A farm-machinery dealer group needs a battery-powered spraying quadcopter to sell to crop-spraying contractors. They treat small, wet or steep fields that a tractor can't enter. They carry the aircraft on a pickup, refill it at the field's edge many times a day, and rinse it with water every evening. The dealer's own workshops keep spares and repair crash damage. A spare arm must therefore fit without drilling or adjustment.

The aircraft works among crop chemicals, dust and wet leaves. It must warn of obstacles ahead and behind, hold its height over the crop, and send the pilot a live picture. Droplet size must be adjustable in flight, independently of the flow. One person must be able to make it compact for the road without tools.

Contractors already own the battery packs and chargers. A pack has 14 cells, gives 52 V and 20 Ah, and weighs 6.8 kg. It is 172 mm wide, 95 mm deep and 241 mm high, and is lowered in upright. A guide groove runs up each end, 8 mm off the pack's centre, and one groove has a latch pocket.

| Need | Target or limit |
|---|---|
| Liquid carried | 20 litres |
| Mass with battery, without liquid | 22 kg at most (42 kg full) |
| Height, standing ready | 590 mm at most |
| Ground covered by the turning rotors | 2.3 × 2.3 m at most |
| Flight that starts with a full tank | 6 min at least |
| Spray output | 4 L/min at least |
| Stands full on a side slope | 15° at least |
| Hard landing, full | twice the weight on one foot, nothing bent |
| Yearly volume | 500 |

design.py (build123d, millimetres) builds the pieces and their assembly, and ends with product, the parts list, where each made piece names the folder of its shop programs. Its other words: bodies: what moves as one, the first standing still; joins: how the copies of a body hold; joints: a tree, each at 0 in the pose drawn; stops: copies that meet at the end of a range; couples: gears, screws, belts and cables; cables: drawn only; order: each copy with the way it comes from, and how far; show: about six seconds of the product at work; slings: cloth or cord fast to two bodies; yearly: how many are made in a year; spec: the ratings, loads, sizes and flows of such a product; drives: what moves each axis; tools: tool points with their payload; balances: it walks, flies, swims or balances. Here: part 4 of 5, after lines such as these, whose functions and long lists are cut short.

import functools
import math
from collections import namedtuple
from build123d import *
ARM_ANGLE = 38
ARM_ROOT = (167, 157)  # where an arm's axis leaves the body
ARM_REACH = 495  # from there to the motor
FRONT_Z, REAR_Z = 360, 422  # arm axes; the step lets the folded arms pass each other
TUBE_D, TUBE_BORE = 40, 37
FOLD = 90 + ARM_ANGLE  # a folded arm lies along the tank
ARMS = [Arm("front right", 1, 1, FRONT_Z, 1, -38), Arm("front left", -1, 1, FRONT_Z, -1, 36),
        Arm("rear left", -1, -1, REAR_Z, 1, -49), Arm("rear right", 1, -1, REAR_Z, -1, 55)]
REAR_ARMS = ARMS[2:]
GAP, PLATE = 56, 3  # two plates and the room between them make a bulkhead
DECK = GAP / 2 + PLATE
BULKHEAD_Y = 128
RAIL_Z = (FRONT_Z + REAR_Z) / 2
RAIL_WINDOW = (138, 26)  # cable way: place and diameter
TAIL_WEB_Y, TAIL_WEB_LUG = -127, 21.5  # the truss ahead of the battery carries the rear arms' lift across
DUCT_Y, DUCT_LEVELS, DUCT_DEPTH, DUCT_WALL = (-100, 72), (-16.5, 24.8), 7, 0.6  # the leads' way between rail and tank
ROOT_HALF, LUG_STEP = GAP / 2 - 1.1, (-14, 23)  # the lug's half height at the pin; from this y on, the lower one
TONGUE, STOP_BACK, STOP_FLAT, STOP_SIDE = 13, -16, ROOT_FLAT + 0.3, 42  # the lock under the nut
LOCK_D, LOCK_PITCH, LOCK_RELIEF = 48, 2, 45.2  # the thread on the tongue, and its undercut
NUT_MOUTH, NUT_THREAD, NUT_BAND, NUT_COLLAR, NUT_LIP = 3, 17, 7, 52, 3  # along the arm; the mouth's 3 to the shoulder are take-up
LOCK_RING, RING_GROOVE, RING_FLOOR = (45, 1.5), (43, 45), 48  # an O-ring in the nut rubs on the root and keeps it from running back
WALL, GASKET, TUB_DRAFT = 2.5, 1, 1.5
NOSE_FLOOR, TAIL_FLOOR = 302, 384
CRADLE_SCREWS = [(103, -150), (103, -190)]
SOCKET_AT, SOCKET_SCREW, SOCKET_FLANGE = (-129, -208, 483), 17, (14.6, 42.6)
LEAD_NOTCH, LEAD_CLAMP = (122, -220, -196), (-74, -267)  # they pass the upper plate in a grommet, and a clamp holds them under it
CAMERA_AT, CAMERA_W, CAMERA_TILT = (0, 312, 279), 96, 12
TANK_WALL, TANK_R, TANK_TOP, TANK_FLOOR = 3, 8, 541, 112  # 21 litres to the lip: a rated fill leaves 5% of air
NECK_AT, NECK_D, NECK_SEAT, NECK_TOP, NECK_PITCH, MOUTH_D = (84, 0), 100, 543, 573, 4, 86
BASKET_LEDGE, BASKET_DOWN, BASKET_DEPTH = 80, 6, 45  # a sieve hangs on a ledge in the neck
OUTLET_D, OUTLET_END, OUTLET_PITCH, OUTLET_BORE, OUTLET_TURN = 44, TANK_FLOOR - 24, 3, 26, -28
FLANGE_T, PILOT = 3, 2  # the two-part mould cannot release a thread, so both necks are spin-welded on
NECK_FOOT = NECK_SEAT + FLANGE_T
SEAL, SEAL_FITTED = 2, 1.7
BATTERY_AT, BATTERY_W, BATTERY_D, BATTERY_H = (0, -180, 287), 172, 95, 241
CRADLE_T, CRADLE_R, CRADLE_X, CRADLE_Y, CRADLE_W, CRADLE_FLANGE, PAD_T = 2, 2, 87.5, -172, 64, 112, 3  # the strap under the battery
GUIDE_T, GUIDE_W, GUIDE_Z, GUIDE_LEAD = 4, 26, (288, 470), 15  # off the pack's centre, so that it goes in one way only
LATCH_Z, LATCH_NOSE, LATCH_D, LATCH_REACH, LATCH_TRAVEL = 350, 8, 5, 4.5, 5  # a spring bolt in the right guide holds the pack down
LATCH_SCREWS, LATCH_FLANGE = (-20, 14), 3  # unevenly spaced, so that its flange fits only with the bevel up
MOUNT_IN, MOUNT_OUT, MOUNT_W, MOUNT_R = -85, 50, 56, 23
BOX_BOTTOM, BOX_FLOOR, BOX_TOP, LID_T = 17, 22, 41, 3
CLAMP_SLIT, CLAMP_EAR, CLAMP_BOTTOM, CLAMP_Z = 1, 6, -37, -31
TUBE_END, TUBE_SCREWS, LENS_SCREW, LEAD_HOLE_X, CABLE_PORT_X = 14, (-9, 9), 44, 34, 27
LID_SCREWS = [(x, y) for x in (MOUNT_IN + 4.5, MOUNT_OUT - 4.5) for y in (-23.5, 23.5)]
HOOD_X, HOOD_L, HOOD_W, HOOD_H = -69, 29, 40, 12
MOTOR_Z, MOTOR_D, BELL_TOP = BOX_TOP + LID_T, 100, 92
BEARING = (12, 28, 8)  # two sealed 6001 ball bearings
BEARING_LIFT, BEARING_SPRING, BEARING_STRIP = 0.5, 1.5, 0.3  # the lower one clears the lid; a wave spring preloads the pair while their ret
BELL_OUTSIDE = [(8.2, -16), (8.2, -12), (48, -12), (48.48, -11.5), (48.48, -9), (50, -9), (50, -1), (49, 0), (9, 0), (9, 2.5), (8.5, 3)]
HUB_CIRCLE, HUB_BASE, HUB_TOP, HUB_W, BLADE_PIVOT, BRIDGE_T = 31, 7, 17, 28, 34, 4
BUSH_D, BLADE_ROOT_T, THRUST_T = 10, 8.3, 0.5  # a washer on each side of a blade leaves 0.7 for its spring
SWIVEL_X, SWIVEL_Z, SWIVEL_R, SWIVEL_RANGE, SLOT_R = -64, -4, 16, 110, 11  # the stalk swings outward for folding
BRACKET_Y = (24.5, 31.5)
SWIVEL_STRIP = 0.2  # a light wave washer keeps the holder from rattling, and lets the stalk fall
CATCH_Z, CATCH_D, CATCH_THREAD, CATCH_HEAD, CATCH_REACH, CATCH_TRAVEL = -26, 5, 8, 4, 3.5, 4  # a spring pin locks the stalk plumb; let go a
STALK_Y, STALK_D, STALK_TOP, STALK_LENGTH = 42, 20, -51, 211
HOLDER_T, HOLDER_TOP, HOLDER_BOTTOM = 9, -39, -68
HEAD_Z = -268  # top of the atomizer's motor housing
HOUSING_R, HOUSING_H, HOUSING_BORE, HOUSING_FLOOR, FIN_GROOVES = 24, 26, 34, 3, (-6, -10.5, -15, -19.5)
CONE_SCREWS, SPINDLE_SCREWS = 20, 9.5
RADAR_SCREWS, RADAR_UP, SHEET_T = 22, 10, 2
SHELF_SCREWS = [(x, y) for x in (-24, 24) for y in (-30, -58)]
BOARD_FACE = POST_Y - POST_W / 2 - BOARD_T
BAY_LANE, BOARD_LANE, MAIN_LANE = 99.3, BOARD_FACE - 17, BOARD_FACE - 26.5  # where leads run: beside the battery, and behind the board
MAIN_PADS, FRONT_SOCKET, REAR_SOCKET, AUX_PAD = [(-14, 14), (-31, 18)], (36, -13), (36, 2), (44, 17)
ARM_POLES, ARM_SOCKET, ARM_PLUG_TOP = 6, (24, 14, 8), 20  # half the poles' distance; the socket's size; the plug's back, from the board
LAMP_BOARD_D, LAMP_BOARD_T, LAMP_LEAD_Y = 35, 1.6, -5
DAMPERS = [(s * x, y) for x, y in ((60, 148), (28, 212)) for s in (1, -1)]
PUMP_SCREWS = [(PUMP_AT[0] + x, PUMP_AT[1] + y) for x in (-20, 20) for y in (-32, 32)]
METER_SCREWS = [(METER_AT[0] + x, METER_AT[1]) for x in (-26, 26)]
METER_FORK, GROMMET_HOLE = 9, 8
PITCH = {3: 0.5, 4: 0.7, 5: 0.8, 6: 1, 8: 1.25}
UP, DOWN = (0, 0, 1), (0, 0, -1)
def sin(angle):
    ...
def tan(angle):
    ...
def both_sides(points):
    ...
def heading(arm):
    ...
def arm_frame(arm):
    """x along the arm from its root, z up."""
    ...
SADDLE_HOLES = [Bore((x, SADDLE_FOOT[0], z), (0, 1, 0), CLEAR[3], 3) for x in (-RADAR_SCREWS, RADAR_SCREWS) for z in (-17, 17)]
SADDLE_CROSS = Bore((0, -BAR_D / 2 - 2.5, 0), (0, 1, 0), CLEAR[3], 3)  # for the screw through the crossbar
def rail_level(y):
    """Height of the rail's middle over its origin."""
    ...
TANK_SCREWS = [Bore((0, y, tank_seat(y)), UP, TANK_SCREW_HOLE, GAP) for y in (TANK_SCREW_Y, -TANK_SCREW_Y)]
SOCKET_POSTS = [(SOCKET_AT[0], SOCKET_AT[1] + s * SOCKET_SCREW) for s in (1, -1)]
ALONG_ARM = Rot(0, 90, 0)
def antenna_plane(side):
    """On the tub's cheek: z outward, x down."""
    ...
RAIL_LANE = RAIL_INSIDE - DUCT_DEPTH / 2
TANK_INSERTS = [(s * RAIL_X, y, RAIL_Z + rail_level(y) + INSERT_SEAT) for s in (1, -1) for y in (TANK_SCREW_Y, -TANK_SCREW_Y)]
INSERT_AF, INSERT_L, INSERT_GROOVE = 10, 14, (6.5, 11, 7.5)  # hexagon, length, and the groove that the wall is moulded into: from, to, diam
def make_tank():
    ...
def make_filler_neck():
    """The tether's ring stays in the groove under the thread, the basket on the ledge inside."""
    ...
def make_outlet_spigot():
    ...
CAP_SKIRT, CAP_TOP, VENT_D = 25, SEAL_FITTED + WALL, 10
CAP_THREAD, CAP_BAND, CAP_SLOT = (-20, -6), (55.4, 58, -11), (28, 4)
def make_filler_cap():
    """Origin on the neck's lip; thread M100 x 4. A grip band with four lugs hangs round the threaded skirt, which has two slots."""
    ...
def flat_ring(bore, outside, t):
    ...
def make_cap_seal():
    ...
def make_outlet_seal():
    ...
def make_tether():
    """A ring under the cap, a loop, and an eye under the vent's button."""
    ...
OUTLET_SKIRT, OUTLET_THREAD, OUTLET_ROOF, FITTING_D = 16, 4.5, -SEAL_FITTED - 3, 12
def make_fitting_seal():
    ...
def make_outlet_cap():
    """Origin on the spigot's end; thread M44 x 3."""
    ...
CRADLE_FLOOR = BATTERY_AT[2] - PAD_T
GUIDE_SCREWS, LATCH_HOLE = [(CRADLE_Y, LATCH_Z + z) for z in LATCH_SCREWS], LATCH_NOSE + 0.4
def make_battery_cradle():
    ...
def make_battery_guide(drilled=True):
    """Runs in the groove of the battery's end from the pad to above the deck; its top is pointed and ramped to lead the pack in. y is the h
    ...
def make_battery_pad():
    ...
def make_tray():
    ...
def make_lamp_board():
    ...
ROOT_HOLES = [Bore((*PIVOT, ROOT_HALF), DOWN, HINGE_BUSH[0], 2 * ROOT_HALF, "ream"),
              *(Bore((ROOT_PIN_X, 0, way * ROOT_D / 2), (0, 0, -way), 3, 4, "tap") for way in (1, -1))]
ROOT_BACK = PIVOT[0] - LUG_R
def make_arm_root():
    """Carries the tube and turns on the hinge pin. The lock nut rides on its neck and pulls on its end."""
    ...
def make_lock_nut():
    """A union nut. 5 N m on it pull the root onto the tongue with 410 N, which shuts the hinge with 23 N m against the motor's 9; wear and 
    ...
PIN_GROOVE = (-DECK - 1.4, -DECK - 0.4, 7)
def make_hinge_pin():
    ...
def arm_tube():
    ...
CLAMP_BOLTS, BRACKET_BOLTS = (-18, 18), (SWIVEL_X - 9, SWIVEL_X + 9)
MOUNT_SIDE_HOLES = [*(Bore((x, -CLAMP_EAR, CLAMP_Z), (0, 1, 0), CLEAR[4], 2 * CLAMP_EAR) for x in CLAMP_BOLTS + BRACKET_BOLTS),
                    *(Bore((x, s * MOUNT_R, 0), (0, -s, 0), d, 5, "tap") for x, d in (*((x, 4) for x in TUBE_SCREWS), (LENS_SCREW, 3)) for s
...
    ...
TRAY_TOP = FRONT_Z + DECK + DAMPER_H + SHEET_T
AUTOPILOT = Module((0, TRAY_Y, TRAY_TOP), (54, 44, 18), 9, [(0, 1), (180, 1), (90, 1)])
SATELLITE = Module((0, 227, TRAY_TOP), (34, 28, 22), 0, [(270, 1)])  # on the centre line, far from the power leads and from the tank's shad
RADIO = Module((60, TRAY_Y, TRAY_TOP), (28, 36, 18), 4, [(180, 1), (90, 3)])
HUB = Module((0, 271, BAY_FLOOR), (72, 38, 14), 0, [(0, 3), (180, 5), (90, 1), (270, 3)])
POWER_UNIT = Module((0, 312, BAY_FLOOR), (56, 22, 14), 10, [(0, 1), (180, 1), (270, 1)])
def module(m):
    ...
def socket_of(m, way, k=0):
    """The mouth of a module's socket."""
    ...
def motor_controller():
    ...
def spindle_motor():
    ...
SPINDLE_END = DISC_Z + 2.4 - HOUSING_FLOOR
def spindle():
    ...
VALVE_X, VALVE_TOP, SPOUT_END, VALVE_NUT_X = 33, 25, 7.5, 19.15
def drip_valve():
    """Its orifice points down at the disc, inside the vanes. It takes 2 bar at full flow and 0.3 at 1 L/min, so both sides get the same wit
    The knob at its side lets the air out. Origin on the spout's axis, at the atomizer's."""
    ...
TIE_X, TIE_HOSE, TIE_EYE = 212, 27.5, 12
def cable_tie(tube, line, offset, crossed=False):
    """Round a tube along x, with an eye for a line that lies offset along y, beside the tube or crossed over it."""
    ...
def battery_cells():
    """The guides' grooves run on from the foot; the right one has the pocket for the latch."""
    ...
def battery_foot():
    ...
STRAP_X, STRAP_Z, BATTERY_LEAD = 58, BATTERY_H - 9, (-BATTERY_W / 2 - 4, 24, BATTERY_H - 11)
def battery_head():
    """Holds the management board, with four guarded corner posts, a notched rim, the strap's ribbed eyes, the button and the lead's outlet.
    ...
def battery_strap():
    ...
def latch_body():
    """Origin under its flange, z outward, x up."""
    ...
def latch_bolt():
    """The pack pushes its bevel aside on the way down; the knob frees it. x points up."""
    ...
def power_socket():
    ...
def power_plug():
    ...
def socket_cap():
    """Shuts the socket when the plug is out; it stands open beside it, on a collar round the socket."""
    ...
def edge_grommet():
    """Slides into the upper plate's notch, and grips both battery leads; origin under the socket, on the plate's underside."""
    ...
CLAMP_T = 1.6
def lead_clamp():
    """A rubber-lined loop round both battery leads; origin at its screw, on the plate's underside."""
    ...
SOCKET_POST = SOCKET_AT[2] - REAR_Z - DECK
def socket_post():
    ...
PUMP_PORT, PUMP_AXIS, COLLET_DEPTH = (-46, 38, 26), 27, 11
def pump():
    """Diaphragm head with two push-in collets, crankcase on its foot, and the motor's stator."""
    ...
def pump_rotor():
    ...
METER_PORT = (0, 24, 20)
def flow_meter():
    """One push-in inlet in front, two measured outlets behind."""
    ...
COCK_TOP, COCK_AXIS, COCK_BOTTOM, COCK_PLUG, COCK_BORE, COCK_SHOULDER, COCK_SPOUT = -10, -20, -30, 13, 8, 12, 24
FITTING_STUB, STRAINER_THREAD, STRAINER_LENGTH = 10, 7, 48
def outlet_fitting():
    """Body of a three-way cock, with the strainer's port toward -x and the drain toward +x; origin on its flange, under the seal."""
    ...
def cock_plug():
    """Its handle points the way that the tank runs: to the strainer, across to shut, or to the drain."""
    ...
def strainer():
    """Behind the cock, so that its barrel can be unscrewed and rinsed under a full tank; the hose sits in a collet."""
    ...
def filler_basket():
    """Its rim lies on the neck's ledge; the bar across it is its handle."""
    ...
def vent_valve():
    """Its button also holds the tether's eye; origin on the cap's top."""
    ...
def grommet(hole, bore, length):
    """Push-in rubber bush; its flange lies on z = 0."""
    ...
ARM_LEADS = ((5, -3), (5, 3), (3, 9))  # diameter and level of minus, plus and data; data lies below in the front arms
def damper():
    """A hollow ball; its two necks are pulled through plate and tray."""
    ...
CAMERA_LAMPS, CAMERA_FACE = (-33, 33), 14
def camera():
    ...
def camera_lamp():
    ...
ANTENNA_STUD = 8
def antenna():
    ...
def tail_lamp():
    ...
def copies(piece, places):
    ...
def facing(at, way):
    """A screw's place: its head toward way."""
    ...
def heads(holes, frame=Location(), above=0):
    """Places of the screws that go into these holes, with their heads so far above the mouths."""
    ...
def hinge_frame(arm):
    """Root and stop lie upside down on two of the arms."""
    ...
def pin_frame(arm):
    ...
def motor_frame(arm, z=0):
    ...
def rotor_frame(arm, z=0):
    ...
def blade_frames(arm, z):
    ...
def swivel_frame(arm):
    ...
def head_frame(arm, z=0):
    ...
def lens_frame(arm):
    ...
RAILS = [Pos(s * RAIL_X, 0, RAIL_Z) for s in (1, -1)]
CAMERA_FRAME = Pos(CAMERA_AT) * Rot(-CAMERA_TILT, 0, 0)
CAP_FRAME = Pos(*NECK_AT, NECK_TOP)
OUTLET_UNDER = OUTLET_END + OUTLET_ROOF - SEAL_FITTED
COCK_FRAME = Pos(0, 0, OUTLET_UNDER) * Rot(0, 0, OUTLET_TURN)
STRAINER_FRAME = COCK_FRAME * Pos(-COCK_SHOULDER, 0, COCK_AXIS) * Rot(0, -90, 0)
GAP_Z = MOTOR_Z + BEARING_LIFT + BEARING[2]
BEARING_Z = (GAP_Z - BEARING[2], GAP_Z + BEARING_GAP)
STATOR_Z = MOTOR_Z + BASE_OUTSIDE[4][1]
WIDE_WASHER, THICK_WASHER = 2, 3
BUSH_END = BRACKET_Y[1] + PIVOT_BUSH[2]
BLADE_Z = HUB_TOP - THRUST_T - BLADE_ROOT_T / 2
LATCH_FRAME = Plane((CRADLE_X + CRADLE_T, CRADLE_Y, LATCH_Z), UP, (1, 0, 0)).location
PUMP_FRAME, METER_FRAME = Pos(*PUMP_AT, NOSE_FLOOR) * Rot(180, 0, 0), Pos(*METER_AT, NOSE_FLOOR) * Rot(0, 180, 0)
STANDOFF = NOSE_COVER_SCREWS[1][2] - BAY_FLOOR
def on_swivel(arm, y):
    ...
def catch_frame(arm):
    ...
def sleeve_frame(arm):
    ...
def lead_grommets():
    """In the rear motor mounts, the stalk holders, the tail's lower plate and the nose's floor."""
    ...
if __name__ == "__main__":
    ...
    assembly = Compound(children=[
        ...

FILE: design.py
        CAMERA_FRAME * camera(),  # Camera-1
        *copies(camera_lamp(), [CAMERA_FRAME * facing((x, CAMERA_FACE, 0), (0, 1, 0)) for x in CAMERA_LAMPS]),  # Camera lamp
        *copies(button_screw(3, 8), [CAMERA_FRAME * facing((s * (CAMERA_W / 2 + SHEET_T), 0, 0), (s, 0, 0)) for s in (1, -1)]),  # Camera screw
        *copies(antenna(), [antenna_plane(s).location * Rot(0, 0, -10 * s) for s in (1, -1)]),  # Antenna
        *copies(hexagon(8, 2, 6.35), [antenna_plane(s).location * Pos(0, 0, -WALL - 2) for s in (1, -1)]),  # Antenna nut
        tail_lamp(),  # Tail lamp-1
        Pos(0, 0, TRAY_TOP - SHEET_T) * make_tray(),  # Tray-1
        *copies(damper(), [Pos(x, y, FRONT_Z + DECK) for x, y in DAMPERS]),  # Damper
        Pos(AUTOPILOT.at) * module(AUTOPILOT),  # Flight controller-1
        Pos(SATELLITE.at) * module(SATELLITE),  # Satellite receiver-1
        Pos(RADIO.at) * module(RADIO),  # Radio-1
        Pos(HUB.at) * module(HUB),  # CAN hub-1
        Pos(POWER_UNIT.at) * module(POWER_UNIT),  # Power module-1

        make_battery_cradle(),  # Battery cradle-1
        *copies(button_screw(3, 12), [facing((x, y, TAIL_FLOOR - CRADLE_T), DOWN) for x, y in both_sides(CRADLE_SCREWS)]),  # Cradle screw
        *copies(make_battery_guide(), [Plane((s * (CRADLE_X - GUIDE_T), CRADLE_Y, 0), (0, s, 0), (s, 0, 0)).location for s in (1, -1)]),  # Battery guide
        *copies(button_screw(3, 5), [facing((-CRADLE_X - CRADLE_T, y, z), (-1, 0, 0)) for y, z in GUIDE_SCREWS]),  # Guide screw
        *copies(button_screw(3, 8), [LATCH_FRAME * Pos(x, 0, LATCH_FLANGE) for x in LATCH_SCREWS]),  # Latch screw
        LATCH_FRAME * latch_body(),  # Latch body-1
        LATCH_FRAME * latch_bolt(),  # Latch bolt-1
        Pos(0, CRADLE_Y, CRADLE_FLOOR) * make_battery_pad(),  # Battery pad-1
        Pos(BATTERY_AT) * battery_cells(),  # Battery-1
        Pos(BATTERY_AT) * battery_foot(),  # Battery foot-1
        Pos(BATTERY_AT) * battery_head(),  # Battery head-1
        Pos(BATTERY_AT) * Pos(0, 0, STRAP_Z) * battery_strap(),  # Battery strap-1
        Pos(SOCKET_AT) * power_socket(),  # Power socket-1
        Pos(SOCKET_AT) * power_plug(),  # Power plug-1
        Pos(SOCKET_AT) * socket_cap(),  # Socket cap-1
        Pos(*SOCKET_AT[:2], REAR_Z + GAP / 2) * edge_grommet(),  # Edge grommet-1
        Pos(*LEAD_CLAMP, REAR_Z + GAP / 2) * lead_clamp(),  # Lead clamp-1
        facing((*LEAD_CLAMP, REAR_Z + GAP / 2 - CLAMP_T), DOWN) * button_screw(3, 5),  # Lead clamp screw-1
        *copies(socket_post(), [Pos(*p, REAR_Z + DECK) for p in SOCKET_POSTS]),  # Socket post
        *copies(button_screw(3, 8), [Pos(*p, SOCKET_AT[2] + 2) for p in SOCKET_POSTS]),  # Socket bolt

        make_tank(),  # Tank-1
        *copies(tank_insert(), map(Pos, TANK_INSERTS)),  # Tank insert
        *copies(flat_ring(5.3, 15, WIDE_WASHER), [p for rail in RAILS for p in heads(TANK_SCREWS, rail)]),  # Tank washer
        *copies(cap_screw(5, 60), [p for rail in RAILS for p in heads(TANK_SCREWS, rail, WIDE_WASHER)]),  # Tank screw
        Pos(*NECK_AT, NECK_SEAT) * make_filler_neck(),  # Filler neck-1
        facing((0, 0, TANK_FLOOR), DOWN) * make_outlet_spigot(),  # Outlet spigot-1
        CAP_FRAME * Pos(0, 0, -BASKET_DOWN) * filler_basket(),  # Filler basket-1
        CAP_FRAME * make_filler_cap(),  # Filler cap-1
        CAP_FRAME * Pos(0, 0, SEAL_FITTED - SEAL) * make_cap_seal(),  # Cap seal-1

        CAP_FRAME * Pos(0, 0, CAP_TOP + 1) * vent_valve(),  # Vent valve-1
        Pos(*NECK_AT, NECK_FOOT) * make_tether(),  # Tether-1
        Pos(0, 0, OUTLET_END) * make_outlet_cap(),  # Outlet cap-1
        Pos(0, 0, OUTLET_END - SEAL_FITTED) * make_outlet_seal(),  # Outlet seal-1
        Pos(0, 0, OUTLET_UNDER) * make_fitting_seal(),  # Fitting seal-1
        COCK_FRAME * outlet_fitting(),  # Outlet fitting-1
        COCK_FRAME * cock_plug(),  # Cock plug-1
        Pos(0, 0, OUTLET_END - SEAL_FITTED) * hexagon(17, 4, FITTING_D),  # Fitting nut-1
        STRAINER_FRAME * strainer(),  # Strainer-1
        PUMP_FRAME * pump(),  # Pump-1
        PUMP_FRAME * Pos(0, 0, PUMP_AXIS) * ALONG_ARM * pump_rotor(),  # Pump rotor-1
        METER_FRAME * flow_meter(),  # Flow meter-1
        *copies(button_screw(3, 35), [facing((x, y, NOSE_FLOOR - 3), DOWN) for x, y in PUMP_SCREWS + METER_SCREWS]),  # Pump screw

        *copies(make_arm_root(), map(hinge_frame, ARMS)),  # Arm root
        *copies(hinge_bush(), [pin_frame(a) * facing((0, 0, way * ROOT_HALF), (0, 0, way)) for a in ARMS for way in (1, -1)]),  # Hinge bush
        *copies(make_hinge_pin(), map(pin_frame, ARMS)),  # Hinge pin
        *copies(e_clip(), [pin_frame(a) * Pos(0, 0, PIN_GROOVE[0] + 0.05) * Rot(0, 0, 180) for a in ARMS]),  # Pin clip
        *copies(make_lock_nut(), [arm_frame(a) * ALONG_ARM for a in ARMS]),  # Lock nut
        *copies(arm_tube(), map(arm_frame, ARMS)),  # Arm tube
        *copies(set_screw(3, 4), [p for a in ARMS for p in heads(ROOT_HOLES[1:], arm_frame(a), -0.2)]),  # Root screw
        *copies(root_liner(), [arm_frame(a) * Pos(ROOT_BACK, 0, 0) * ALONG_ARM for a in ARMS]),  # Root liner
        *copies(lock_ring(), [arm_frame(a) * Pos(sum(RING_GROOVE) / 2, 0, 0) * ALONG_ARM for a in ARMS]),  # Lock ring
        *copies(cable_tie(TUBE_D, TIE_EYE, TIE_HOSE), [hinge_frame(a) * Pos(TIE_X, 0, 0) for a in REAR_ARMS]),  # Hose tie
        *copies(make_motor_mount(), map(motor_frame, ARMS)),  # Motor mount
        *copies(button_screw(4, 6), [p for a in ARMS for p in heads(MOUNT_SIDE_HOLES[4:8], motor_frame(a))]),  # Tube screw
        *copies(cap_screw(4, 20), [motor_frame(a) * facing((x, -a.hand * CLAMP_EAR, CLAMP_Z), (0, -a.hand, 0)) for a in ARMS for x in CLAMP_BOLTS + BRACKET_BOLTS]),  # Clamp bolt
        *copies(nyloc(4), [motor_frame(a) * facing((x, a.hand * CLAMP_EAR, CLAMP_Z), (0, a.hand, 0)) for a in ARMS for x in CLAMP_BOLTS]),  # Clamp nut
        *copies(motor_controller(), [motor_frame(a, BOX_FLOOR) for a in ARMS]),  # Motor controller
        *copies(make_mount_lid(), [motor_frame(a, BOX_TOP) for a in ARMS]),  # Mount lid
        *copies(button_screw(3, 8), [motor_frame(a, MOTOR_Z) * Pos(*p) for a in ARMS for p in LID_SCREWS]),  # Lid screw
        *copies(make_hood(), [motor_frame(a, MOTOR_Z) * Pos(HOOD_X, 0) for a in ARMS]),  # Hood
        *copies(make_lamp_lens(), map(lens_frame, ARMS)),  # Lamp lens
        *copies(make_lamp_board(), [lens_frame(a) * Pos(0, 0, LENS_LEDGE - LAMP_BOARD_T) for a in ARMS]),  # Lamp board
        *copies(button_screw(3, 6), [p for a in ARMS for p in heads(MOUNT_SIDE_HOLES[8:10], motor_frame(a))]),  # Lens screw
        *copies(make_motor_base(), [motor_frame(a, MOTOR_Z) for a in ARMS]),  # Motor base
        *copies(button_screw(4, 16), [p for a in ARMS for p in heads(BASE_HOLES[:4], motor_frame(a, MOTOR_Z))]),  # Base screw
        *copies(flat_ring(17.7, *BEARING[1:]), [motor_frame(a, z) for a in ARMS for z in BEARING_Z]),  # Bearing outer ring
        *copies(flat_ring(BEARING[0], 17.1, BEARING[2]), [motor_frame(a, z) for a in ARMS for z in BEARING_Z]),  # Bearing inner ring
        *copies(wave_spring(SLEEVE[0], BEARING[1] - 0.4, BEARING_SPRING, BEARING_STRIP), [motor_frame(a, GAP_Z) for a in ARMS]),  # Bearing spring
        *copies(make_bearing_sleeve(), [motor_frame(a, GAP_Z + BEARING_SPRING) for a in ARMS]),  # Bearing sleeve
        *copies(make_bearing_spacer(), [motor_frame(a, GAP_Z) for a in ARMS]),  # Bearing spacer
        *copies(stator(), [motor_frame(a, STATOR_Z) for a in ARMS]),  # Stator
        *copies(phase_plug(), map(motor_frame, ARMS)),  # Phase plug
        *copies(make_motor_shaft(), [motor_frame(a, MOTOR_Z) for a in ARMS]),  # Motor shaft
        *copies(make_motor_bell(), map(rotor_frame, ARMS)),  # Motor bell
        *copies(magnet_ring(), [rotor_frame(a, BELL_OUTSIDE[4][1]) for a in ARMS]),  # Magnet ring
        *copies(flat_ring(6.4, 17, THICK_WASHER), [rotor_frame(a, BELL_OUTSIDE[-1][1]) for a in ARMS]),  # Shaft washer
        *copies(button_screw(6, 16), [rotor_frame(a, BELL_OUTSIDE[-1][1] + THICK_WASHER) for a in ARMS]),  # Shaft screw
        *copies(make_propeller_hub(), map(rotor_frame, ARMS)),  # Propeller hub
        *copies(cap_screw(4, 16), [p for a in ARMS for p in heads(HUB_HOLES[:4], rotor_frame(a))]),  # Hub screw
        *copies(make_pivot_bush(), [p for a in ARMS for p in blade_frames(a, HUB_BASE)] + [on_swivel(a, BRACKET_Y[1]) for a in REAR_ARMS]),  # Pivot bush
        *copies(blade_spring(), [p for a in ARMS for p in blade_frames(a, HUB_BASE)]),  # Blade spring
        *copies(flat_ring(BUSH_D + 0.2, 25, THRUST_T), [p for a in ARMS for s in (-1, 1) for p in blade_frames(a, BLADE_Z + s * (BLADE_ROOT_T + THRUST_T) / 2 - THRUST_T / 2)]),  # Blade washer
        *copies(blade(1), [p for a in ARMS if a.hand > 0 for p in blade_frames(a, BLADE_Z)]),  # Left blade
        *copies(blade(-1), [p for a in ARMS if a.hand < 0 for p in blade_frames(a, BLADE_Z)]),  # Right blade
        *copies(make_hub_bridge(), [rotor_frame(a, HUB_TOP) for a in ARMS]),  # Hub bridge
        *copies(cap_screw(6, 20), [p for a in ARMS for p in blade_frames(a, HUB_TOP + BRIDGE_T)]),  # Blade screw

        *copies(make_swivel_bracket(), map(swivel_frame, ARMS)),  # Swivel bracket
        *copies(flat_ring(6.4, 17, THICK_WASHER), [on_swivel(a, BUSH_END if a in REAR_ARMS else BRACKET_Y[1]) for a in ARMS]),  # Swivel washer
        *copies(button_screw(6, 10), [on_swivel(a, BRACKET_Y[1] + THICK_WASHER) for a in ARMS[:2]]),  # Blank screw
        *copies(wave_spring(BUSH_D + 0.4, 16, BUSH_END - HOLDER_FACE, SWIVEL_STRIP), [on_swivel(a, HOLDER_FACE) for a in REAR_ARMS]),  # Swivel spring
        *copies(button_screw(6, 20), [on_swivel(a, BUSH_END + THICK_WASHER) for a in REAR_ARMS]),  # Swivel screw
        *copies(make_stalk_holder(), map(swivel_frame, REAR_ARMS)),  # Stalk holder
        *copies(dowel(STOP_PIN_D, 10), [swivel_frame(a) * facing((x, BRACKET_Y[1] - SLOT_DEPTH + 0.5, z), (0, 1, 0)) for a in REAR_ARMS for x, z in STOP_PINS[a.hand]]),  # Stop pin
        *copies(catch_body(), map(catch_frame, REAR_ARMS)),  # Catch body
        *copies(catch_pin(), map(catch_frame, REAR_ARMS)),  # Catch pin
        *copies(make_stalk(), [swivel_frame(a) * Pos(0, STALK_Y, STALK_TOP) for a in REAR_ARMS]),  # Stalk
        *copies(button_screw(4, 8), [p for a in REAR_ARMS for p in heads([STALK_SCREW], swivel_frame(a))]),  # Stalk screw
        *copies(make_stalk_clamp(), map(swivel_frame, REAR_ARMS)),  # Stalk clamp
        *copies(cap_screw(3, 10), [p for a in REAR_ARMS for p in heads(STRAP_HOLES, swivel_frame(a))]),  # Stalk clamp screw
        *copies(make_stalk_sleeve(), map(sleeve_frame, REAR_ARMS)),  # Stalk sleeve
        *copies(button_screw(3, 4), [p for a in REAR_ARMS for p in heads([COLLAR_HOLE], sleeve_frame(a))]),  # Sleeve screw
        *copies(grommet(GROMMET_HOLE, 5, 7), lead_grommets()),  # Lead grommet
        *copies(make_atomizer_cap(), map(head_frame, REAR_ARMS)),  # Atomizer cap
        *copies(cap_screw(3, 10), [p for a in REAR_ARMS for p in heads(CONE_HOLES, head_frame(a))]),  # Atomizer screw
        *copies(make_atomizer_housing(), map(head_frame, REAR_ARMS)),  # Atomizer housing
        *copies(spindle_motor(), [head_frame(a, HOUSING_FLOOR - HOUSING_H) for a in REAR_ARMS]),  # Disc motor
        *copies(spindle(), [head_frame(a, HOUSING_FLOOR - HOUSING_H) for a in REAR_ARMS]),  # Disc spindle
        *copies(make_splash_cover(), [head_frame(a, -HOUSING_H) for a in REAR_ARMS]),  # Splash cover
        *copies(button_screw(3, 10), [p for a in REAR_ARMS for p in heads(HOUSING_HOLES[4:], head_frame(a), 2)]),  # Disc motor screw
        *copies(drip_valve(), [head_frame(a, INLET_Z - HOUSING_H) for a in REAR_ARMS]),  # Drip valve
        *copies(hexagon(10, 3.2, 6), [head_frame(a, INLET_Z - HOUSING_H) * Pos(VALVE_NUT_X, 0, 0) * Rot(0, -90, 0) for a in REAR_ARMS]),  # Valve nut
        *copies(make_disc(), [head_frame(a, DISC_Z - HOUSING_H) for a in REAR_ARMS]),  # Disc
        *copies(button_screw(3, 8), [head_frame(a, DISC_Z - HOUSING_H) * facing((0, 0, 0), DOWN) for a in REAR_ARMS]),  # Disc screw
    ])

# ================================================================ the product
def made(material, finish, **more):
    return {"material": material, "finish": finish, **more}


def unit(name, finish, grams, **more):
    return {"bought": name, "finish": finish, "grams": grams, **more}


def thread(male, d, pitch, start, end):
    return {"male": male, "d": d, "pitch": pitch, "from": list(start), "to": list(end)}


def tapped(places, way, depth):
    return [thread(False, 3, PITCH[3], p, Vector(p) + Vector(way) * depth) for p in places]


ALU, SHEET, NYLON, STAINLESS = "aluminium 6061-T6", "aluminium 5052-H32", "PA6-GF30", "stainless steel 303"
ANODISED, BLACK, GREY, MILKY = "#151516 anodised", "#161617 plastic", "#737a82 plastic", "#e9ebe4 plastic"
OUTRUNNER = "frameless outrunner motor 9020, 36N42P, 100 rpm/V, 52 V 3300 W"
DISC_MOTOR = "sealed brushless motor 3322 with driver, 52 V 200 W, 16000 rpm"  # 2.5 L/min on a disc take 0.10 N m, 170 W
PUMP = "brushless motor 52 V 60 W with driver and diaphragm head, 5 L/min, 3.5 bar, sealed, push-in ports for 12 and 8 mm hose"
PACK = "smart lithium battery 14S 51.8 V 20 Ah with protection board and thermistor, in a grooved case with a latch pocket"
MAIN_PLUG = "anti-spark connector pair, 60 V 150 A (300 A for seconds)"
ARM_PLUG = "keyed, sealed connector pair, 60 V, two poles of 45 A (90 A peak), board socket and elbow plug"
LATCH = "flanged spring latch with bevelled, non-turning 5 mm bolt, 5 mm stroke, 8 N"
CATCH = "mini index plunger M8 with 5 mm pin, 4 mm stroke, 6 N, stainless, without rest position"
COCK = "three-way bulkhead cock M12, L-port, with a shut middle position and EPDM seals"
SEALED_BEARING = "ball bearing 6001-2RS, 12 x 28 x 8, with two rubber seals"
SPONGE = "self-adhesive closed-cell EPDM sponge strip 8 thick, cut 30% wider than its gap"
CAMERA, RADAR = "camera with two lamps, 12 V 8 W", "obstacle radar 24 GHz, 12 V 2.5 W"

MADE = {
    "Rail": made(ALU, ANODISED), "Nose web": made(ALU, ANODISED), "Tail web": made(ALU, ANODISED),
    "Arm stop": made(ALU, ANODISED, threads=[thread(True, LOCK_D, LOCK_PITCH, (NUT_MOUTH, 0, 0), (TONGUE, 0, 0))]), "Leg spacer": made(ALU, "aluminium"), "Board post": made(ALU, "aluminium"),
    **{f"{end} {level} plate": made(ALU, ANODISED) for end in ("Nose", "Tail") for level in ("lower", "upper")},
    "Power board": made("FR4", "green"), "Lamp board": made("FR4", "white"), "Arm clip": made("TPU", BLACK),
    "Nose tub": made("ASA", BLACK), "Tail tub": made("ASA", BLACK), "Nose cover": made("ASA", GREY), "Tail cover": made("ASA", GREY),
    "Landing frame": made(ALU, ANODISED), "Foot": made("rubber EPDM", "black rubber"), "Left tee half": made(NYLON, BLACK), "Right tee half": made(NYLON, BLACK),
    "Front leg cup": made(ALU, ANODISED), "Rear leg cup": made(ALU, ANODISED), "Front crossbar": made(ALU, ANODISED), "Rear crossbar": made(ALU, ANODISED),
    "Radar bracket": made(SHEET, ANODISED), "Radar saddle": made("aluminium 6063-T6", ANODISED), "Camera bracket": made(SHEET, ANODISED), "Tray": made(SHEET, ANODISED),
    "Battery cradle": made(SHEET, ANODISED), "Battery guide": made(ALU, ANODISED), "Battery pad": made("rubber EPDM", "black rubber"),
    "Tank": made("HDPE", MILKY),
    "Filler neck": made("HDPE", MILKY, threads=[thread(True, NECK_D, NECK_PITCH, (0, 0, FLANGE_T + 2 * NECK_PITCH), (0, 0, NECK_TOP - NECK_SEAT))]),
    "Outlet spigot": made("HDPE", MILKY, threads=[thread(True, OUTLET_D, OUTLET_PITCH, (0, 0, FLANGE_T + 2 * OUTLET_PITCH), (0, 0, TANK_FLOOR - OUTLET_END))]),
    "Filler cap": made("PP", BLACK, threads=[thread(False, NECK_D, NECK_PITCH, (0, 0, CAP_THREAD[0]), (0, 0, CAP_THREAD[1]))]),
    "Outlet cap": made("PP", BLACK, threads=[thread(False, OUTLET_D, OUTLET_PITCH, (0, 0, OUTLET_THREAD), (0, 0, OUTLET_SKIRT))]),
    **{name: made("rubber EPDM", "black rubber") for name in ("Cap seal", "Outlet seal", "Fitting seal")}, "Tether": made("PP", BLACK, flexible=True),
    "Arm root": made(ALU, ANODISED),
    "Lock nut": made(NYLON, "#202124 plastic", threads=[thread(False, LOCK_D, LOCK_PITCH, (0, 0, NUT_MOUTH), (0, 0, NUT_THREAD))]),
    "Hinge pin": made(STAINLESS, "stainless steel"), "Motor mount": made(ALU, ANODISED), "Mount lid": made(ALU, ANODISED), "Hood": made("ASA", BLACK),
    "Lamp lens": made("PC", "clear"), "Motor base": made(ALU, ANODISED), "Bearing sleeve": made(ALU, "aluminium"), "Motor shaft": made(STAINLESS, "stainless steel"),
    "Motor bell": made(ALU, ANODISED), "Propeller hub": made("aluminium 7075-T6", ANODISED), "Hub bridge": made("aluminium 7075-T6", ANODISED),
    "Pivot bush": made(STAINLESS, "stainless steel"), "Bearing spacer": made(STAINLESS, "stainless steel"), "Stalk sleeve": made(ALU, ANODISED),
    "Swivel bracket": made(ALU, ANODISED), "Stalk holder": made(ALU, ANODISED), "Stalk": made(ALU, ANODISED), "Atomizer cap": made(ALU, ANODISED),
    "Atomizer housing": made(ALU, "#6d6e70 anodised"), "Splash cover": made("acetal (POM)", "#26282b plastic"), "Disc": made("acetal (POM)", BLACK), "Stalk clamp": made(ALU, ANODISED),
}
# Every screw that goes into metal is set with medium threadlocker
FASTENERS = {
    "ISO7380 M3x4": ["Sleeve screw"], "ISO7380 M3x5": ["Guide screw", "Lead clamp screw"], "ISO7380 M3x6": ["Nose tub screw", "Lens screw"],
    "ISO7380 M3x8": ["Post screw", "Board screw", "Standoff screw", "Shelf screw", "Camera screw", "Lid screw", "Disc screw", "Socket bolt", "Latch screw"],
    "ISO7380 M3x10": ["Radar screw", "Camera bolt", "Disc motor screw", "Tail tub screw"], "ISO7380 M3x12": ["Cradle screw"],
    "ISO7380 M3x30": ["Radar bolt"], "ISO7380 M3x35": ["Tee bolt", "Crossbar bolt", "Pump screw"],
    "ISO7380 M4x6": ["Tube screw"], "ISO7380 M4x8": ["Nose web screw", "Stalk screw"], "ISO7380 M4x12": ["Clip screw"], "ISO7380 M4x20": ["Tail web screw"],
    "ISO7380 M4x16": ["Base screw"], "ISO7380 M4x35": ["Cup bolt"], "ISO7380 M5x10": ["Lower plate screw", "Upper plate screw"],
    "ISO7380 M6x10": ["Blank screw"], "ISO7380 M6x16": ["Shaft screw"], "ISO7380 M6x20": ["Swivel screw"],
    "ISO4762 M3x6": ["Cover screw"], "ISO4762 M3x10": ["Atomizer screw", "Stalk clamp screw"], "ISO4762 M4x16": ["Hub screw"], "ISO4762 M4x20": ["Clamp bolt"],
    "ISO4762 M5x60": ["Tank screw"], "ISO4762 M6x20": ["Blade screw"], "ISO4762 M6x70": ["Leg bolt"], "ISO4026 M3x4": ["Root screw"],
    "ISO10511 M3": ["Tee nut", "Crossbar nut", "Camera nut"], "ISO10511 M4": ["Cup nut", "Clamp nut"], "ISO4035 M6": ["Valve nut"],
    "ISO2338 3x8": ["Stop dowel"], "DIN6799 7": ["Pin clip"], "ISO2338 5x10": ["Stop pin", "Rail dowel"],
}
BRIGHT = ["Crossbar bolt", "Tube screw", "Lid screw", "Swivel screw", "Blank screw", "Shaft screw", "Hub screw", "Blade screw", "Atomizer screw", "Disc screw", "Disc motor screw", "Camera screw", "Shelf screw",
          "Crossbar nut", "Valve nut", "Pin clip", "Stop pin", "Stop dowel", "Rail dowel", "Lens screw", "Stalk clamp screw"]
UNITS = {
    "Tank insert": unit("grooved hexagon mould-in insert M5, 10 x 14, blind", "brass", 7, material="brass", threads=[thread(False, 5, PITCH[5], (0, 0, 0), (0, 0, INSERT_L - 2))]),
    "Tank buffer": unit("rubber buffer 10 x 10 with M4 stud", "black rubber", 2, material="rubber EPDM", threads=[thread(True, 4, PITCH[4], (0, 0, -10), (0, 0, 0))]),
    "Filler basket": unit("filler basket 85 x 45, 30 mesh", "#2d5fa8 plastic", 14, material="PP"),
    "Tank washer": unit("thick washer DIN 7349 5.3 x 15 x 2", "blackened steel", 2.4, material="stainless steel 304"),
    "Lock ring": {"bought": "ORING 45x1.5"}, "Bearing outer ring": unit(SEALED_BEARING, "steel", 15, material="bearing steel 100Cr6"), "Bearing inner ring": unit(SEALED_BEARING, "steel", 7, material="bearing steel 100Cr6"),
    "Bearing spring": unit("wave spring for a 28 mm bore, 3 high when free, 50 N at 1.5", "stainless steel", 0.4, material="stainless spring steel 301", flexible=True),
    **{name: unit(SPONGE, "black rubber", 1, material="foam") for name in ("Right lead seal", "Left lead seal", "Side seal")},
    **{name: unit("self-adhesive EPDM foam strip 2 x 1.5", "black rubber", 1, material="foam") for name in ("Nose gasket", "Right tail gasket", "Left tail gasket")},
    "Standoff": unit("hexagon standoff M3 x 40", "aluminium", 2, material="aluminium", threads=tapped([(0, 0, 0)], UP, STANDOFF)),
    "Socket post": unit("hexagon standoff M3 x 30, male and female", "brass", 6, material="brass", threads=[thread(True, 3, PITCH[3], (0, 0, -5), (0, 0, 0)), *tapped([(0, 0, SOCKET_POST)], DOWN, 9)]),
    "Cable duct": unit("self-adhesive flat cable duct 41 x 7 with lid, cut to length", BLACK, 13, material="PVC"),
    "Latch body": unit(LATCH, "blackened steel", 18), "Latch bolt": unit(LATCH, BLACK, 7),
    "Catch body": unit(CATCH, "blackened steel", 4, threads=[thread(True, CATCH_THREAD, PITCH[CATCH_THREAD], (0, 0, 0.3 - HOLDER_T), (0, 0, 0))]), "Catch pin": unit(CATCH, BLACK, 4),
    "Radar": unit(RADAR, BLACK, 80, threads=tapped([(h.at[0], 0, h.at[2]) for h in (*SADDLE_HOLES, SADDLE_CROSS)], (0, 1, 0), 7)), "Radome": unit(RADAR, "#8f908e plastic", 8),
    "Height radar": unit("height radar 24 GHz, 12 V 2 W", BLACK, 95, threads=tapped([(*p, 0) for p in SHELF_SCREWS], DOWN, 8)),
    "Camera": unit(CAMERA, BLACK, 70, threads=[*tapped([(CAMERA_W / 2, 0, 0)], (-1, 0, 0), 8), *tapped([(-CAMERA_W / 2, 0, 0)], (1, 0, 0), 8)]),
    "Camera lamp": unit(CAMERA, "#efe9d2 plastic", 1),
    "Antenna": unit("2.4 GHz elbow antenna, SMA", BLACK, 12, threads=[thread(True, 6.35, 0.706, (0, 0, -ANTENNA_STUD), (0, 0, 0))]),
    "Antenna nut": unit("SMA nut 1/4-36", "brass", 0.4, material="brass", threads=[thread(False, 6.35, 0.706, (0, 0, 0), (0, 0, 2))]),
    "Tail lamp": unit("status lamp module, 12 V 1 W", "#3f4238 plastic", 10, material="PC"),
    "Damper": unit("hollow silicone damping ball 14 x 10, 30 Shore A, 1 N/mm each way, for 50 to 75 g", "black rubber", 1, material="silicone"),
    "Flight controller": unit("sealed flight controller IP67 with gyroscopes and membrane-vented barometer, sealed plugs, 12 V 5 W", "#3a3d42 paint", 85),
    "Satellite receiver": unit("sealed satellite receiver IP67 with compass, sealed plug, 5 V 0.5 W", BLACK, 30), "Radio": unit("sealed control and video radio IP67, sealed plugs, 12 V 4 W", "#3a3d42 paint", 40),
    "CAN hub": unit("sealed CAN hub, 12 ports, 12 V 5 A", BLACK, 45), "Power module": unit("potted power module IP67, 60 V to 12 V 5 A, with fused pump outlet, sealed plugs", "#3a3d42 paint", 40),
    "Battery": unit(PACK, "#b9bca9 paint", 6200), "Battery foot": unit(PACK, "#ccd6e8 plastic", 150), "Battery head": unit(PACK, "#d9e0ee plastic", 420),
    "Battery strap": unit(PACK, "#a5abad plastic", 30),
    "Power socket": unit(MAIN_PLUG, BLACK, 18, material="PA6"), "Power plug": unit(MAIN_PLUG, "#f0a030 plastic", 18, material="PA6"),
    "Socket cap": unit("tethered dust cap for the anti-spark socket", "black rubber", 3, material="rubber EPDM"),
    "Edge grommet": unit("slide-in edge grommet 24 x 14 for 3 mm plate, two holes 8.5", "black rubber", 2, material="rubber EPDM"),
    "Lead clamp": unit("rubber-lined P-clip for two 8.5 mm leads, 10 wide, M3", "black rubber", 4),
    "Vent valve": unit("push-in tank vent valve, 10 mm", "black rubber", 2, material="rubber EPDM"),
    "Lead grommet": unit("push-in grommet 5 x 8", "black rubber", 0.2, material="rubber EPDM"), "Root liner": unit("push-in cable bush 24 x 12, bell-mouthed", BLACK, 1, material="PA6"),
    "Outlet fitting": unit(COCK, BLACK, 10, material="PP", threads=[thread(True, FITTING_D, 1.5, (0, 0, 3), (0, 0, FITTING_STUB)),
                                                                    thread(True, FITTING_D, 1.5, (-COCK_SHOULDER, 0, COCK_AXIS), (-COCK_SHOULDER - STRAINER_THREAD, 0, COCK_AXIS))]),
    "Cock plug": unit(COCK, BLACK, 4, material="PP"), "Fitting nut": unit("back nut M12 x 1.5", BLACK, 1, material="PP", threads=[thread(False, FITTING_D, 1.5, (0, 0, 0), (0, 0, 4))]),
    "Strainer": unit("in-line strainer M12, 50 mesh, with O-ring and push-in port for 12 mm hose", BLACK, 12, material="PP", threads=[thread(False, FITTING_D, 1.5, (0, 0, 0), (0, 0, STRAINER_THREAD))]),
    "Pump": unit(PUMP, BLACK, 298), "Pump rotor": unit(PUMP, ANODISED, 90), "Flow meter": unit("sealed two-channel flow meter 0.3 to 6 L/min, 12 V 0.5 W, push-in ports for 8 mm hose", "#39414d plastic", 55),
    "Hinge bush": unit("flanged plain bearing 10 x 12 x 12", "#d8c98e plastic", 1, material="acetal (POM)"),
    "Arm tube": unit("carbon fibre tube 40 x 37 x 488, drilled", "#2b2b2e plastic", 140, material="carbon fibre"),
    "Hose tie": unit("cable tie 4.8 x 200", BLACK, 1, material="PA6", flexible=True), "Leg tie": unit("cable tie 4.8 x 120", BLACK, 0.6, material="PA6", flexible=True),
    "Skid tie": unit("cable tie 4.8 x 160", MILKY, 0.8, material="PA6", flexible=True),
    "Motor controller": unit("potted motor controller 14S, 120 A, CAN, with two locating pegs, 4 mm phase sockets and fused 12 V and atomizer outlets", BLACK, 110),
    "Stator": unit(OUTRUNNER, "copper", 480), "Magnet ring": unit(OUTRUNNER, ANODISED, 230), "Phase plug": unit(OUTRUNNER, BLACK, 8),
    **{f"{hand} blade": unit(f"folding propeller blade 36 x 11, {way}, carbon-filled nylon, from a balanced pair", "#4b4d51 plastic", 90, material="carbon fibre")
       for hand, way in (("Left", "counter-clockwise"), ("Right", "clockwise"))},
    "Blade spring": unit("disc spring DIN 2093 C 20", "stainless steel", 0.9, material="stainless spring steel 301"),
    "Blade washer": unit("PTFE-faced steel thrust washer 10 x 25 x 0.5", "blackened steel", 1.3, material="stainless steel 304"),
    "Disc motor": unit(DISC_MOTOR, "aluminium", 88, threads=tapped([(*p, 0) for p in ring_of(SPINDLE_SCREWS)], UP, 7)),
    "Disc spindle": unit(DISC_MOTOR, "stainless steel", 7, threads=tapped([(0, 0, SPINDLE_END)], UP, 8)),
    "Drip valve": unit("push-in anti-drip elbow valve M6 for 8 mm hose, opens at 0.5 bar, with 1.8 mm orifice and bleed knob", BLACK, 7, material="acetal (POM)", threads=[thread(True, 6, PITCH[6], (SPOUT_END, 0, 0), (21, 0, 0))]),
    "Swivel spring": unit("wave washer 10.4 x 16 x 0.2, three waves, 1.3 high when free, 28 N at 1", "stainless steel", 0.2, material="stainless spring steel 301", flexible=True),
    **{name: unit("thick washer DIN 7349 6.4 x 17 x 3", "blackened steel", 5, material="stainless steel 304") for name in ("Swivel washer", "Shaft washer")},
    "Grip grommet": unit("split cable grip grommet 26, holes 5, 5 and 3", "black rubber", 4, material="rubber EPDM"),

    "Arm socket": unit(ARM_PLUG, BLACK, 5, material="PA6"), "Arm plug": unit(ARM_PLUG, BLACK, 9, material="PA6"),
    "Board potting": unit("two-part clear silicone potting compound", "clear", 40, material="silicone"),
}
PIECES = {**{name: {"folder": name.lower().replace(" ", "_"), **piece} for name, piece in MADE.items()}, **UNITS,
          **{name: {"bought": size, "material": "stainless steel 304", "finish": "stainless steel" if name in BRIGHT else "blackened steel"} for size, names in FASTENERS.items() for name in names}}


def numbered(piece, count, first=1):
    return [f"{piece}-{first + k}" for k in range(count)]


def share(k, *pieces):
    """The copies of arm k: a piece's name, or its name and how many an arm has."""
    return [name for piece in pieces for piece, n in [piece if isinstance(piece, tuple) else (piece, 1)] for name in numbered(piece, n, k * n + 1)]


def spot(frame, x=0, y=0, z=0):
    return (frame * Pos(x, y, z)).position


def way_of(frame, local=UP):
    return spot(frame, *local) - spot(frame)


def xyz(v):
    return [round(c, 4) for c in v]


# ---------------------------------------------------------------- bodies, joins and joints
BLADE_FOLD = (-94, 94)
NUT_FREE = 360 * (TONGUE + 2 - NUT_MOUTH) / LOCK_PITCH
BODIES = {"frame": [], "cap": ["Filler cap-1", "Cap seal-1", "Vent valve-1"], "pump rotor": ["Pump rotor-1"], "latch bolt": ["Latch bolt-1"], "cock plug": ["Cock plug-1"]}
# The battery's head, foot and strap come on the bought pack; the modules stand on foam tape; the necks are spin-welded
JOINS = [
    *([foot, f"Landing frame-{k // 2 + 1}", "press"] for k, foot in enumerate(numbered("Foot", 4))),
    ["Filler neck-1", "Tank-1", "weld"], ["Outlet spigot-1", "Tank-1", "weld"], ["Battery head-1", "Battery-1", "glue"], ["Battery foot-1", "Battery-1", "glue"],
    ["Right lead seal-1", "Rail-1", "glue"], ["Left lead seal-1", "Rail-2", "glue"], *([f"Side seal-{n}", f"Rail-{n}", "glue"] for n in (1, 2)),
    *([pin, f"Rail-{k + 1}", "press"] for k in range(2) for pin in share(k, ("Rail dowel", 4))),
    *([name, plate, "press"] for name in numbered("Damper", 4) for plate in ("Nose upper plate-1", "Tray-1")),
    ["Edge grommet-1", "Tail upper plate-1", "press"], ["Socket cap-1", "Power socket-1", "press"], ["Filler basket-1", "Filler neck-1", "rests"],
    ["Nose gasket-1", "Nose tub-1", "glue"], ["Nose gasket-1", "Nose upper plate-1", "glue"], ["Right tail gasket-1", "Tail tub-1", "glue"], ["Left tail gasket-1", "Tail tub-1", "glue"],
    ["Tail lamp-1", "Tail tub-1", "glue"], ["Battery pad-1", "Battery cradle-1", "glue"], ["Battery foot-1", "Battery pad-1", "rests"],
    *([name, "Tray-1", "glue"] for name in ("Flight controller-1", "Satellite receiver-1", "Radio-1")),
    *([name, "Nose lower plate-1", "glue"] for name in ("CAN hub-1", "Power module-1")),
    *([name, "Tank-1", "overmould"] for name in numbered("Tank insert", 4)), ["Vent valve-1", "Filler cap-1", "press"], ["Cap seal-1", "Filler cap-1", "press"],
    ["Lead grommet-5", "Tail lower plate-1", "press"], *([name, "Nose tub-1", "press"] for name in numbered("Lead grommet", 4, 6)),
    *([f"Cable duct-{n}", f"Rail-{n}", "glue"] for n in (1, 2)), *([name, "Landing frame-2", "tie"] for name in (*numbered("Leg tie", 2), "Skid tie-1")),
    ["Board potting-1", "Power board-1", "glue"], *([name, "Power board-1", "solder"] for name in numbered("Arm socket", 4)),
    *([f"Grip grommet-{n}", f"Rail-{1 if arm.sx > 0 else 2}", "press"] for n, arm in enumerate(ARMS, 1)),
]


def joint(name, on, moves, frame, axis, **more):
    return {"name": name, "type": "hinge", "on": on, "moves": moves, "at": xyz(spot(frame)), "axis": xyz(axis), **more}


def blades_of(k):
    return share(k // 2, ("Left blade" if ARMS[k].hand > 0 else "Right blade", 2))


def swivel_bush(k):
    return f"Pivot bush-{2 * len(ARMS) + k + 1}"


def stowed(arm, turns=0):
    """Ready to fold: the nut off the tongue, a rear propeller beside its raised stalk, a front one with both blades swung outward."""
    along = (heading(arm) - arm.rotor) * arm.hand
    blades = {} if arm in REAR_ARMS else {f"{arm.name} blade 1": -88 * arm.hand, f"{arm.name} blade 2": 88 * arm.hand}
    return {f"{arm.name} lock.turn": NUT_FREE, f"{arm.name} rotor": 360 * turns + (along + (90 if blades else -12)) % 180, **blades}


JOINTS = [joint("cap", "frame", "cap", CAP_FRAME, UP, type="screw", pitch=NECK_PITCH, range=[0, 360 * 6], comes_out=True),
          joint("pump", "frame", "pump rotor", PUMP_FRAME * Pos(0, 0, PUMP_AXIS), (1, 0, 0)),
          joint("latch", "frame", "latch bolt", LATCH_FRAME, (1, 0, 0), type="slide", range=[0, LATCH_TRAVEL], holds_by=["Latch body-1", "Latch bolt-1"]),
          joint("cock", "frame", "cock plug", COCK_FRAME * Pos(0, 0, COCK_AXIS), UP, range=[0, 180], holds_by=["Outlet fitting-1", "Cock plug-1"])]
STOPS, COUPLES = [], []
DRIVES = [{"joint": "pump", "by": ["Pump-1", "Pump rotor-1"], "rated": 0.19, "peak": 0.4, "speed": 18000}]
for k, arm in enumerate(ARMS):
    n, name = k + 1, arm.name
    BODIES[f"{name} arm"] = share(k, "Arm root", ("Hinge bush", 2), "Arm tube", ("Root screw", 2), "Root liner", "Motor mount", ("Tube screw", 4), ("Clamp bolt", 4), ("Clamp nut", 2),
                                  "Motor controller", "Mount lid", ("Lid screw", 4), "Hood", "Lamp lens", "Lamp board", ("Lens screw", 2), "Motor base", ("Base screw", 4),
                                  ("Bearing outer ring", 2), "Bearing sleeve", "Bearing spring", "Stator", "Phase plug", "Swivel bracket", "Swivel washer")
    BODIES[f"{name} arm"] += [*share(k - 2, "Hose tie", "Swivel spring", "Swivel screw", "Lead grommet"), swivel_bush(k - 2)] if arm in REAR_ARMS else share(k, "Blank screw")
    BODIES[f"{name} nut"] = share(k, "Lock nut", "Lock ring")
    BODIES[f"{name} rotor"] = share(k, ("Bearing inner ring", 2), "Bearing spacer", "Motor shaft", "Motor bell", "Magnet ring", "Shaft washer", "Shaft screw", "Propeller hub", ("Hub screw", 4),
                                    ("Pivot bush", 2), ("Blade spring", 2), ("Blade washer", 4), "Hub bridge", ("Blade screw", 2))
    # The bearings' outer rings are set with retaining compound; the controller and the lamp's board are potted in
    JOINS += [*([bush, f"Arm root-{n}", "press"] for bush in share(k, ("Hinge bush", 2))), [f"Arm tube-{n}", f"Arm root-{n}", "glue"], [f"Motor mount-{n}", f"Arm tube-{n}", "clamp"],
              [f"Motor controller-{n}", f"Motor mount-{n}", "glue"], [f"Hood-{n}", f"Mount lid-{n}", "glue"], [f"Lamp board-{n}", f"Lamp lens-{n}", "glue"],
              [f"Stator-{n}", f"Motor base-{n}", "glue"], [f"Magnet ring-{n}", f"Motor bell-{n}", "glue"], [f"Root liner-{n}", f"Arm root-{n}", "press"],
              *([pin, f"Arm stop-{n}", "press"] for pin in share(k, ("Stop dowel", 4))),
              *([ring, f"Motor shaft-{n}", "press"] for ring in share(k, ("Bearing inner ring", 2))), *([ring, f"Motor base-{n}", "glue"] for ring in share(k, ("Bearing outer ring", 2)))]
    partner = ARMS[3 - k]
    first = {**stowed(partner), **({f"{name} catch": CATCH_TRAVEL, f"{name} swivel": SWIVEL_RANGE} if arm in REAR_ARMS else {f"{partner.name} fold": FOLD})}
    clip = f"Arm clip-{(0 if arm.sx > 0 else 2) + (2 if arm in REAR_ARMS else 1)}"
    JOINTS += [joint(f"{name} fold", "frame", f"{name} arm", pin_frame(arm), (0, 0, -arm.hand), range=[0, FOLD], after={**stowed(arm), **first}, holds_by=[f"Lock nut-{n}", f"Arm stop-{n}"]),
               joint(f"{name} lock", f"{name} arm", f"{name} nut", arm_frame(arm), way_of(arm_frame(arm), (1, 0, 0)), type="turn-slide", range={"turn": [0, NUT_FREE], "slide": [0, NUT_FREE / 360 * LOCK_PITCH]}),
               joint(f"{name} rotor", f"{name} arm", f"{name} rotor", rotor_frame(arm), (0, 0, arm.hand))]
    STOPS += [{"joint": f"{name} fold", "at": 0, "between": [f"Arm root-{n}", f"Arm stop-{n}"]}, {"joint": f"{name} fold", "at": FOLD, "between": [f"Arm tube-{n}", clip]}]
    # The nut rides on the arm; its thread runs on the frame's tongue
    COUPLES += [{"follows": f"{name} lock.slide", "drive": f"{name} lock.turn", "ratio": LOCK_PITCH / 360, "between": [f"Lock nut-{n}", f"Arm stop-{n}"]}]
    DRIVES += [{"joint": f"{name} rotor", "by": [f"Stator-{n}", f"Magnet ring-{n}"], "rated": 4.5, "peak": 9, "speed": 24000}]
    for b, (copy, pivot) in enumerate(zip(blades_of(k), blade_frames(arm, HUB_BASE)), 1):
        BODIES[f"{name} blade {b}"] = [copy]
        JOINTS += [joint(f"{name} blade {b}", f"{name} rotor", f"{name} blade {b}", pivot, (0, 0, arm.hand), range=list(BLADE_FOLD), holds_by=[f"Blade washer-{4 * k + b}", copy])]
        STOPS += [{"joint": f"{name} blade {b}", "at": end, "between": [copy, f"Propeller hub-{n}"]} for end in BLADE_FOLD]
for k, arm in enumerate(REAR_ARMS):
    n, name = k + 1, arm.name
    BODIES[f"{name} stalk"] = share(k, "Stalk holder", ("Stop pin", 2), "Catch body", "Stalk", "Stalk screw", "Stalk clamp", ("Stalk clamp screw", 4), "Stalk sleeve", "Sleeve screw", "Atomizer cap", ("Atomizer screw", 4),
                                    "Atomizer housing", "Disc motor", "Splash cover", ("Disc motor screw", 4), "Drip valve", "Valve nut") + share(k + 2, "Lead grommet")
    BODIES[f"{name} catch"] = share(k, "Catch pin")
    BODIES[f"{name} disc"] = share(k, "Disc spindle", "Disc", "Disc screw")
    JOINS += [[f"Hose tie-{n}", f"Arm tube-{n + 2}", "tie"], *([pin, f"Stalk holder-{n}", "press"] for pin in share(k, ("Stop pin", 2))), [f"Stalk-{n}", f"Atomizer cap-{n}", "glue"],
              [f"Lead grommet-{n}", f"Motor mount-{n + 2}", "press"], [f"Lead grommet-{n + 2}", f"Stalk holder-{n}", "press"]]
    # The stalk must rise past the front motor as the arm folds. Its weight turns it with 0.8 N m against 0.2 of friction, so it cannot be left up among the blades.
    JOINTS += [joint(f"{name} swivel", f"{name} arm", f"{name} stalk", swivel_frame(arm), way_of(arm_frame(arm), (0, -1, 0)), range=[0, SWIVEL_RANGE],
                     after={f"{name} catch": CATCH_TRAVEL}, holds_by=[f"Catch pin-{n}", f"Swivel bracket-{n + 2}"]),
               joint(f"{name} catch", f"{name} stalk", f"{name} catch", catch_frame(arm), way_of(catch_frame(arm)), type="slide", range=[0, CATCH_TRAVEL], holds_by=share(k, "Catch body", "Catch pin")),
               joint(f"{name} disc", f"{name} stalk", f"{name} disc", head_frame(arm), DOWN)]
    STOPS += [{"joint": f"{name} swivel", "at": end, "between": [f"Stop pin-{2 * n - 1}", f"Swivel bracket-{n + 2}"]} for end in (0, SWIVEL_RANGE)]
    DRIVES += [{"joint": f"{name} disc", "by": [f"Disc motor-{n}", f"Disc spindle-{n}"], "rated": 0.12, "peak": 0.2, "speed": 96000}]


# ---------------------------------------------------------------- cables and hoses
def cable(d, *route, finish="black rubber", bend=3.3):
    """From corner to corner, each rounded to bend diameters. Among the points, a name says which body carries the next ones, a number how wide they bend."""
    body, corners = "frame", []
    for item in route:
        if isinstance(item, str):
            body = item
        elif isinstance(item, (int, float)):
            bend = item
        else:
            corners.append((body, Vector(item), bend * d))
    ways = [(q[1] - p[1]).normalized() for p, q in zip(corners, corners[1:])]
    through = [(*corners[0][:2], ways[0])]
    for (body, p, radius), before, after in zip(corners[1:], ways, ways[1:]):
        reach = radius * tan(before.get_angle(after) / 2)
        through += [(body, p - before * reach, before), (body, p + after * reach, after)] if reach > 0.5 else [(body, p, before + after)]
    return {"d": d, "finish": finish, "through": [[body, xyz(p), xyz(way.normalized())] for body, p, way in (*through, (*corners[-1][:2], ways[-1]))]}


RED, HOSE = "#b3261e rubber", "#d5d9c8 plastic"


def beside_rail(s, y, level):
    return (s * RAIL_LANE, y, RAIL_Z + rail_level(y) + level)


def past_web(s, level, inboard=0):
    return [(s * (RAIL_LANE - inboard), y, REAR_Z + level) for y in (-160, TAIL_WEB_Y + 12)]


def round_battery(s, level):
    """From behind the power board to the rail's end."""
    return [(s * BAY_LANE, BOARD_LANE, REAR_Z + level), (s * BAY_LANE, -200, REAR_Z + level)]


def from_pad(x, level):
    return [(x, BOARD_FACE, REAR_Z + level), (x, BOARD_LANE, REAR_Z + level)]


LEAD_IN, SLACK_START, SLACK_WAVE, SLACK_SWING, SLACK_BEND = 40, 90, 80, 20, 16.5  # four waves give the 60 mm that a fold draws out of the tube
SLACK_END = SLACK_START + 4 * SLACK_WAVE


def up_the_arm(arm, d, level, lane, end):
    """Unbroken through the rail's grommet, the root's liner and the tube, up to the motor controller; end: (x, y) in its port."""
    frame, turn = arm_frame(arm), (ARM_ROOT[1] - RAIL_WINDOW[0]) / sin(ARM_ANGLE)
    waves = [(SLACK_START + SLACK_WAVE * (k / 2 + 0.25), SLACK_SWING * (-1) ** k) for k in range(8)]
    along = [spot(frame, x, y, level) for x, y in ((LEAD_IN, 0), (SLACK_START, 0), *waves, (SLACK_END, 0))]
    port = [spot(motor_frame(arm), x, y, z) for x, y, z in ((-60, end[1], level), (-20, end[1], -3), (end[0], end[1], -3), (end[0], end[1], BOX_FLOOR))]
    return [(arm.sx * lane, arm.sy * RAIL_WINDOW[0], arm.z + level), spot(frame, -turn, 0, level), f"{arm.name} arm", SLACK_BEND / d, *along, *port]


def arm_cables(arm):
    """The three leads share a braided sleeve. A shock cord, lashed to them across the waves, draws them back into the tube with 5 to 9 N as the arm opens."""
    s, rear, mount = arm.sx, arm in REAR_ARMS, motor_frame(arm)
    x, middle = REAR_SOCKET if rear else FRONT_SOCKET
    for (d, pole), finish in zip(ARM_LEADS, ("black rubber", RED)):
        level = middle + pole
        along = [] if rear else [*past_web(s, level + 1.3), *(beside_rail(s, y, pole - 10) for y in (DUCT_Y[0] - 3, DUCT_Y[1] + 8))]
        yield cable(d, (s * (x + ARM_SOCKET[0] / 2), BOARD_LANE, REAR_Z + level), *round_battery(s, level), *along,
                    *up_the_arm(arm, d, pole, BAY_LANE if rear else RAIL_LANE, (CABLE_PORT_X + 1, 2.4 * pole)), finish=finish)
    data = ARM_LEADS[2][1] * (1 if rear else -1)
    along = [beside_rail(s, y, data + 1) for y in (184, BULKHEAD_Y, -112)] if rear else [beside_rail(s, 184, data)]
    yield cable(3, *from_hub(s, 0 if rear else 1), *along, *up_the_arm(arm, 3, data, RAIL_LANE, (CABLE_PORT_X - 2, 0)))
    yield cable(3, f"{arm.name} arm", *(spot(arm_frame(arm), x, 0, -7 if rear else 7) for x in (SLACK_START - 10, SLACK_END + 10)))
    yield cable(2, f"{arm.name} arm", *(spot(mount, x, LAMP_LEAD_Y, z) for x, z in ((34, BOX_FLOOR), (34, 0), (MOUNT_OUT + LENS_LEDGE - LAMP_BOARD_T, 0))))


def from_hub(s, k):
    """Out of the hub's side and back toward the rail; the sockets count from the front."""
    start = socket_of(HUB, 0, 2 - k) if s > 0 else socket_of(HUB, 180, k)
    return [start, (s * (101 - 5 * k), start.Y, start.Z), (s * (107 - 3 * k), 232, start.Z + 4 * k)]


def atomizer_lines(arm):
    """The hose runs freely in the wide eye of its tie: the raised stalk draws 55 mm through it from the bight under the hinge, which holds 80 and sags back by its weight."""
    mount, side, carrier, stalk = motor_frame(arm), arm.hand, f"{arm.name} arm", f"{arm.name} stalk"
    on = lambda *points: [spot(mount, x, side * y, z) for x, y, z in points]
    plug, level = on((20, 16, -82), (-8, 26, -60)), SWIVEL_Z + STALK_LEAD_Z
    way = (plug[1] - plug[0]).normalized()
    yield cable(5, carrier, *on((LEAD_HOLE_X, 0, BOX_FLOOR), (LEAD_HOLE_X, 0, -34)), 4.8, *on((78, -12, -60), (58, -8, -112)), plug[0])
    yield cable(10, carrier, *plug)
    yield cable(5, carrier, plug[1], plug[1] + way * 7, stalk, *on((SWIVEL_X + 28, STALK_Y, level), (SWIVEL_X - 4, STALK_Y, level), (SWIVEL_X - 4, STALK_Y, SWIVEL_Z + HEAD_Z - 2)))
    s, valve, tie = arm.sx, SWIVEL_Z + HEAD_Z + INLET_Z - HOUSING_H + VALVE_TOP, TIE_X - ARM_REACH
    x, y, z = spot(METER_FRAME, -s * METER_FORK, -METER_PORT[1], METER_PORT[2])
    under_nose = [(x, 140, z), 6, (116, 120, z + 2)] if s > 0 else [(x, 130, z), 6, (-20, 127, 291), (-100, 127, 291)]
    yield cable(8, (x, y, z), *under_nose, (s * 122, 70, 292), 12, (s * 120, -110, 314), carrier, (s * 136, -270, 346), 15, *on((tie - 50, TIE_HOSE, 0), (tie, TIE_HOSE, 0)),
                25, *on((tie + 110, TIE_HOSE, 0)), stalk, 17, *on((SWIVEL_X + VALVE_X + 34, 12, -160)), 8, *on((SWIVEL_X + VALVE_X, STALK_Y, valve + 22), (SWIVEL_X + VALVE_X, STALK_Y, valve)), finish=HOSE)
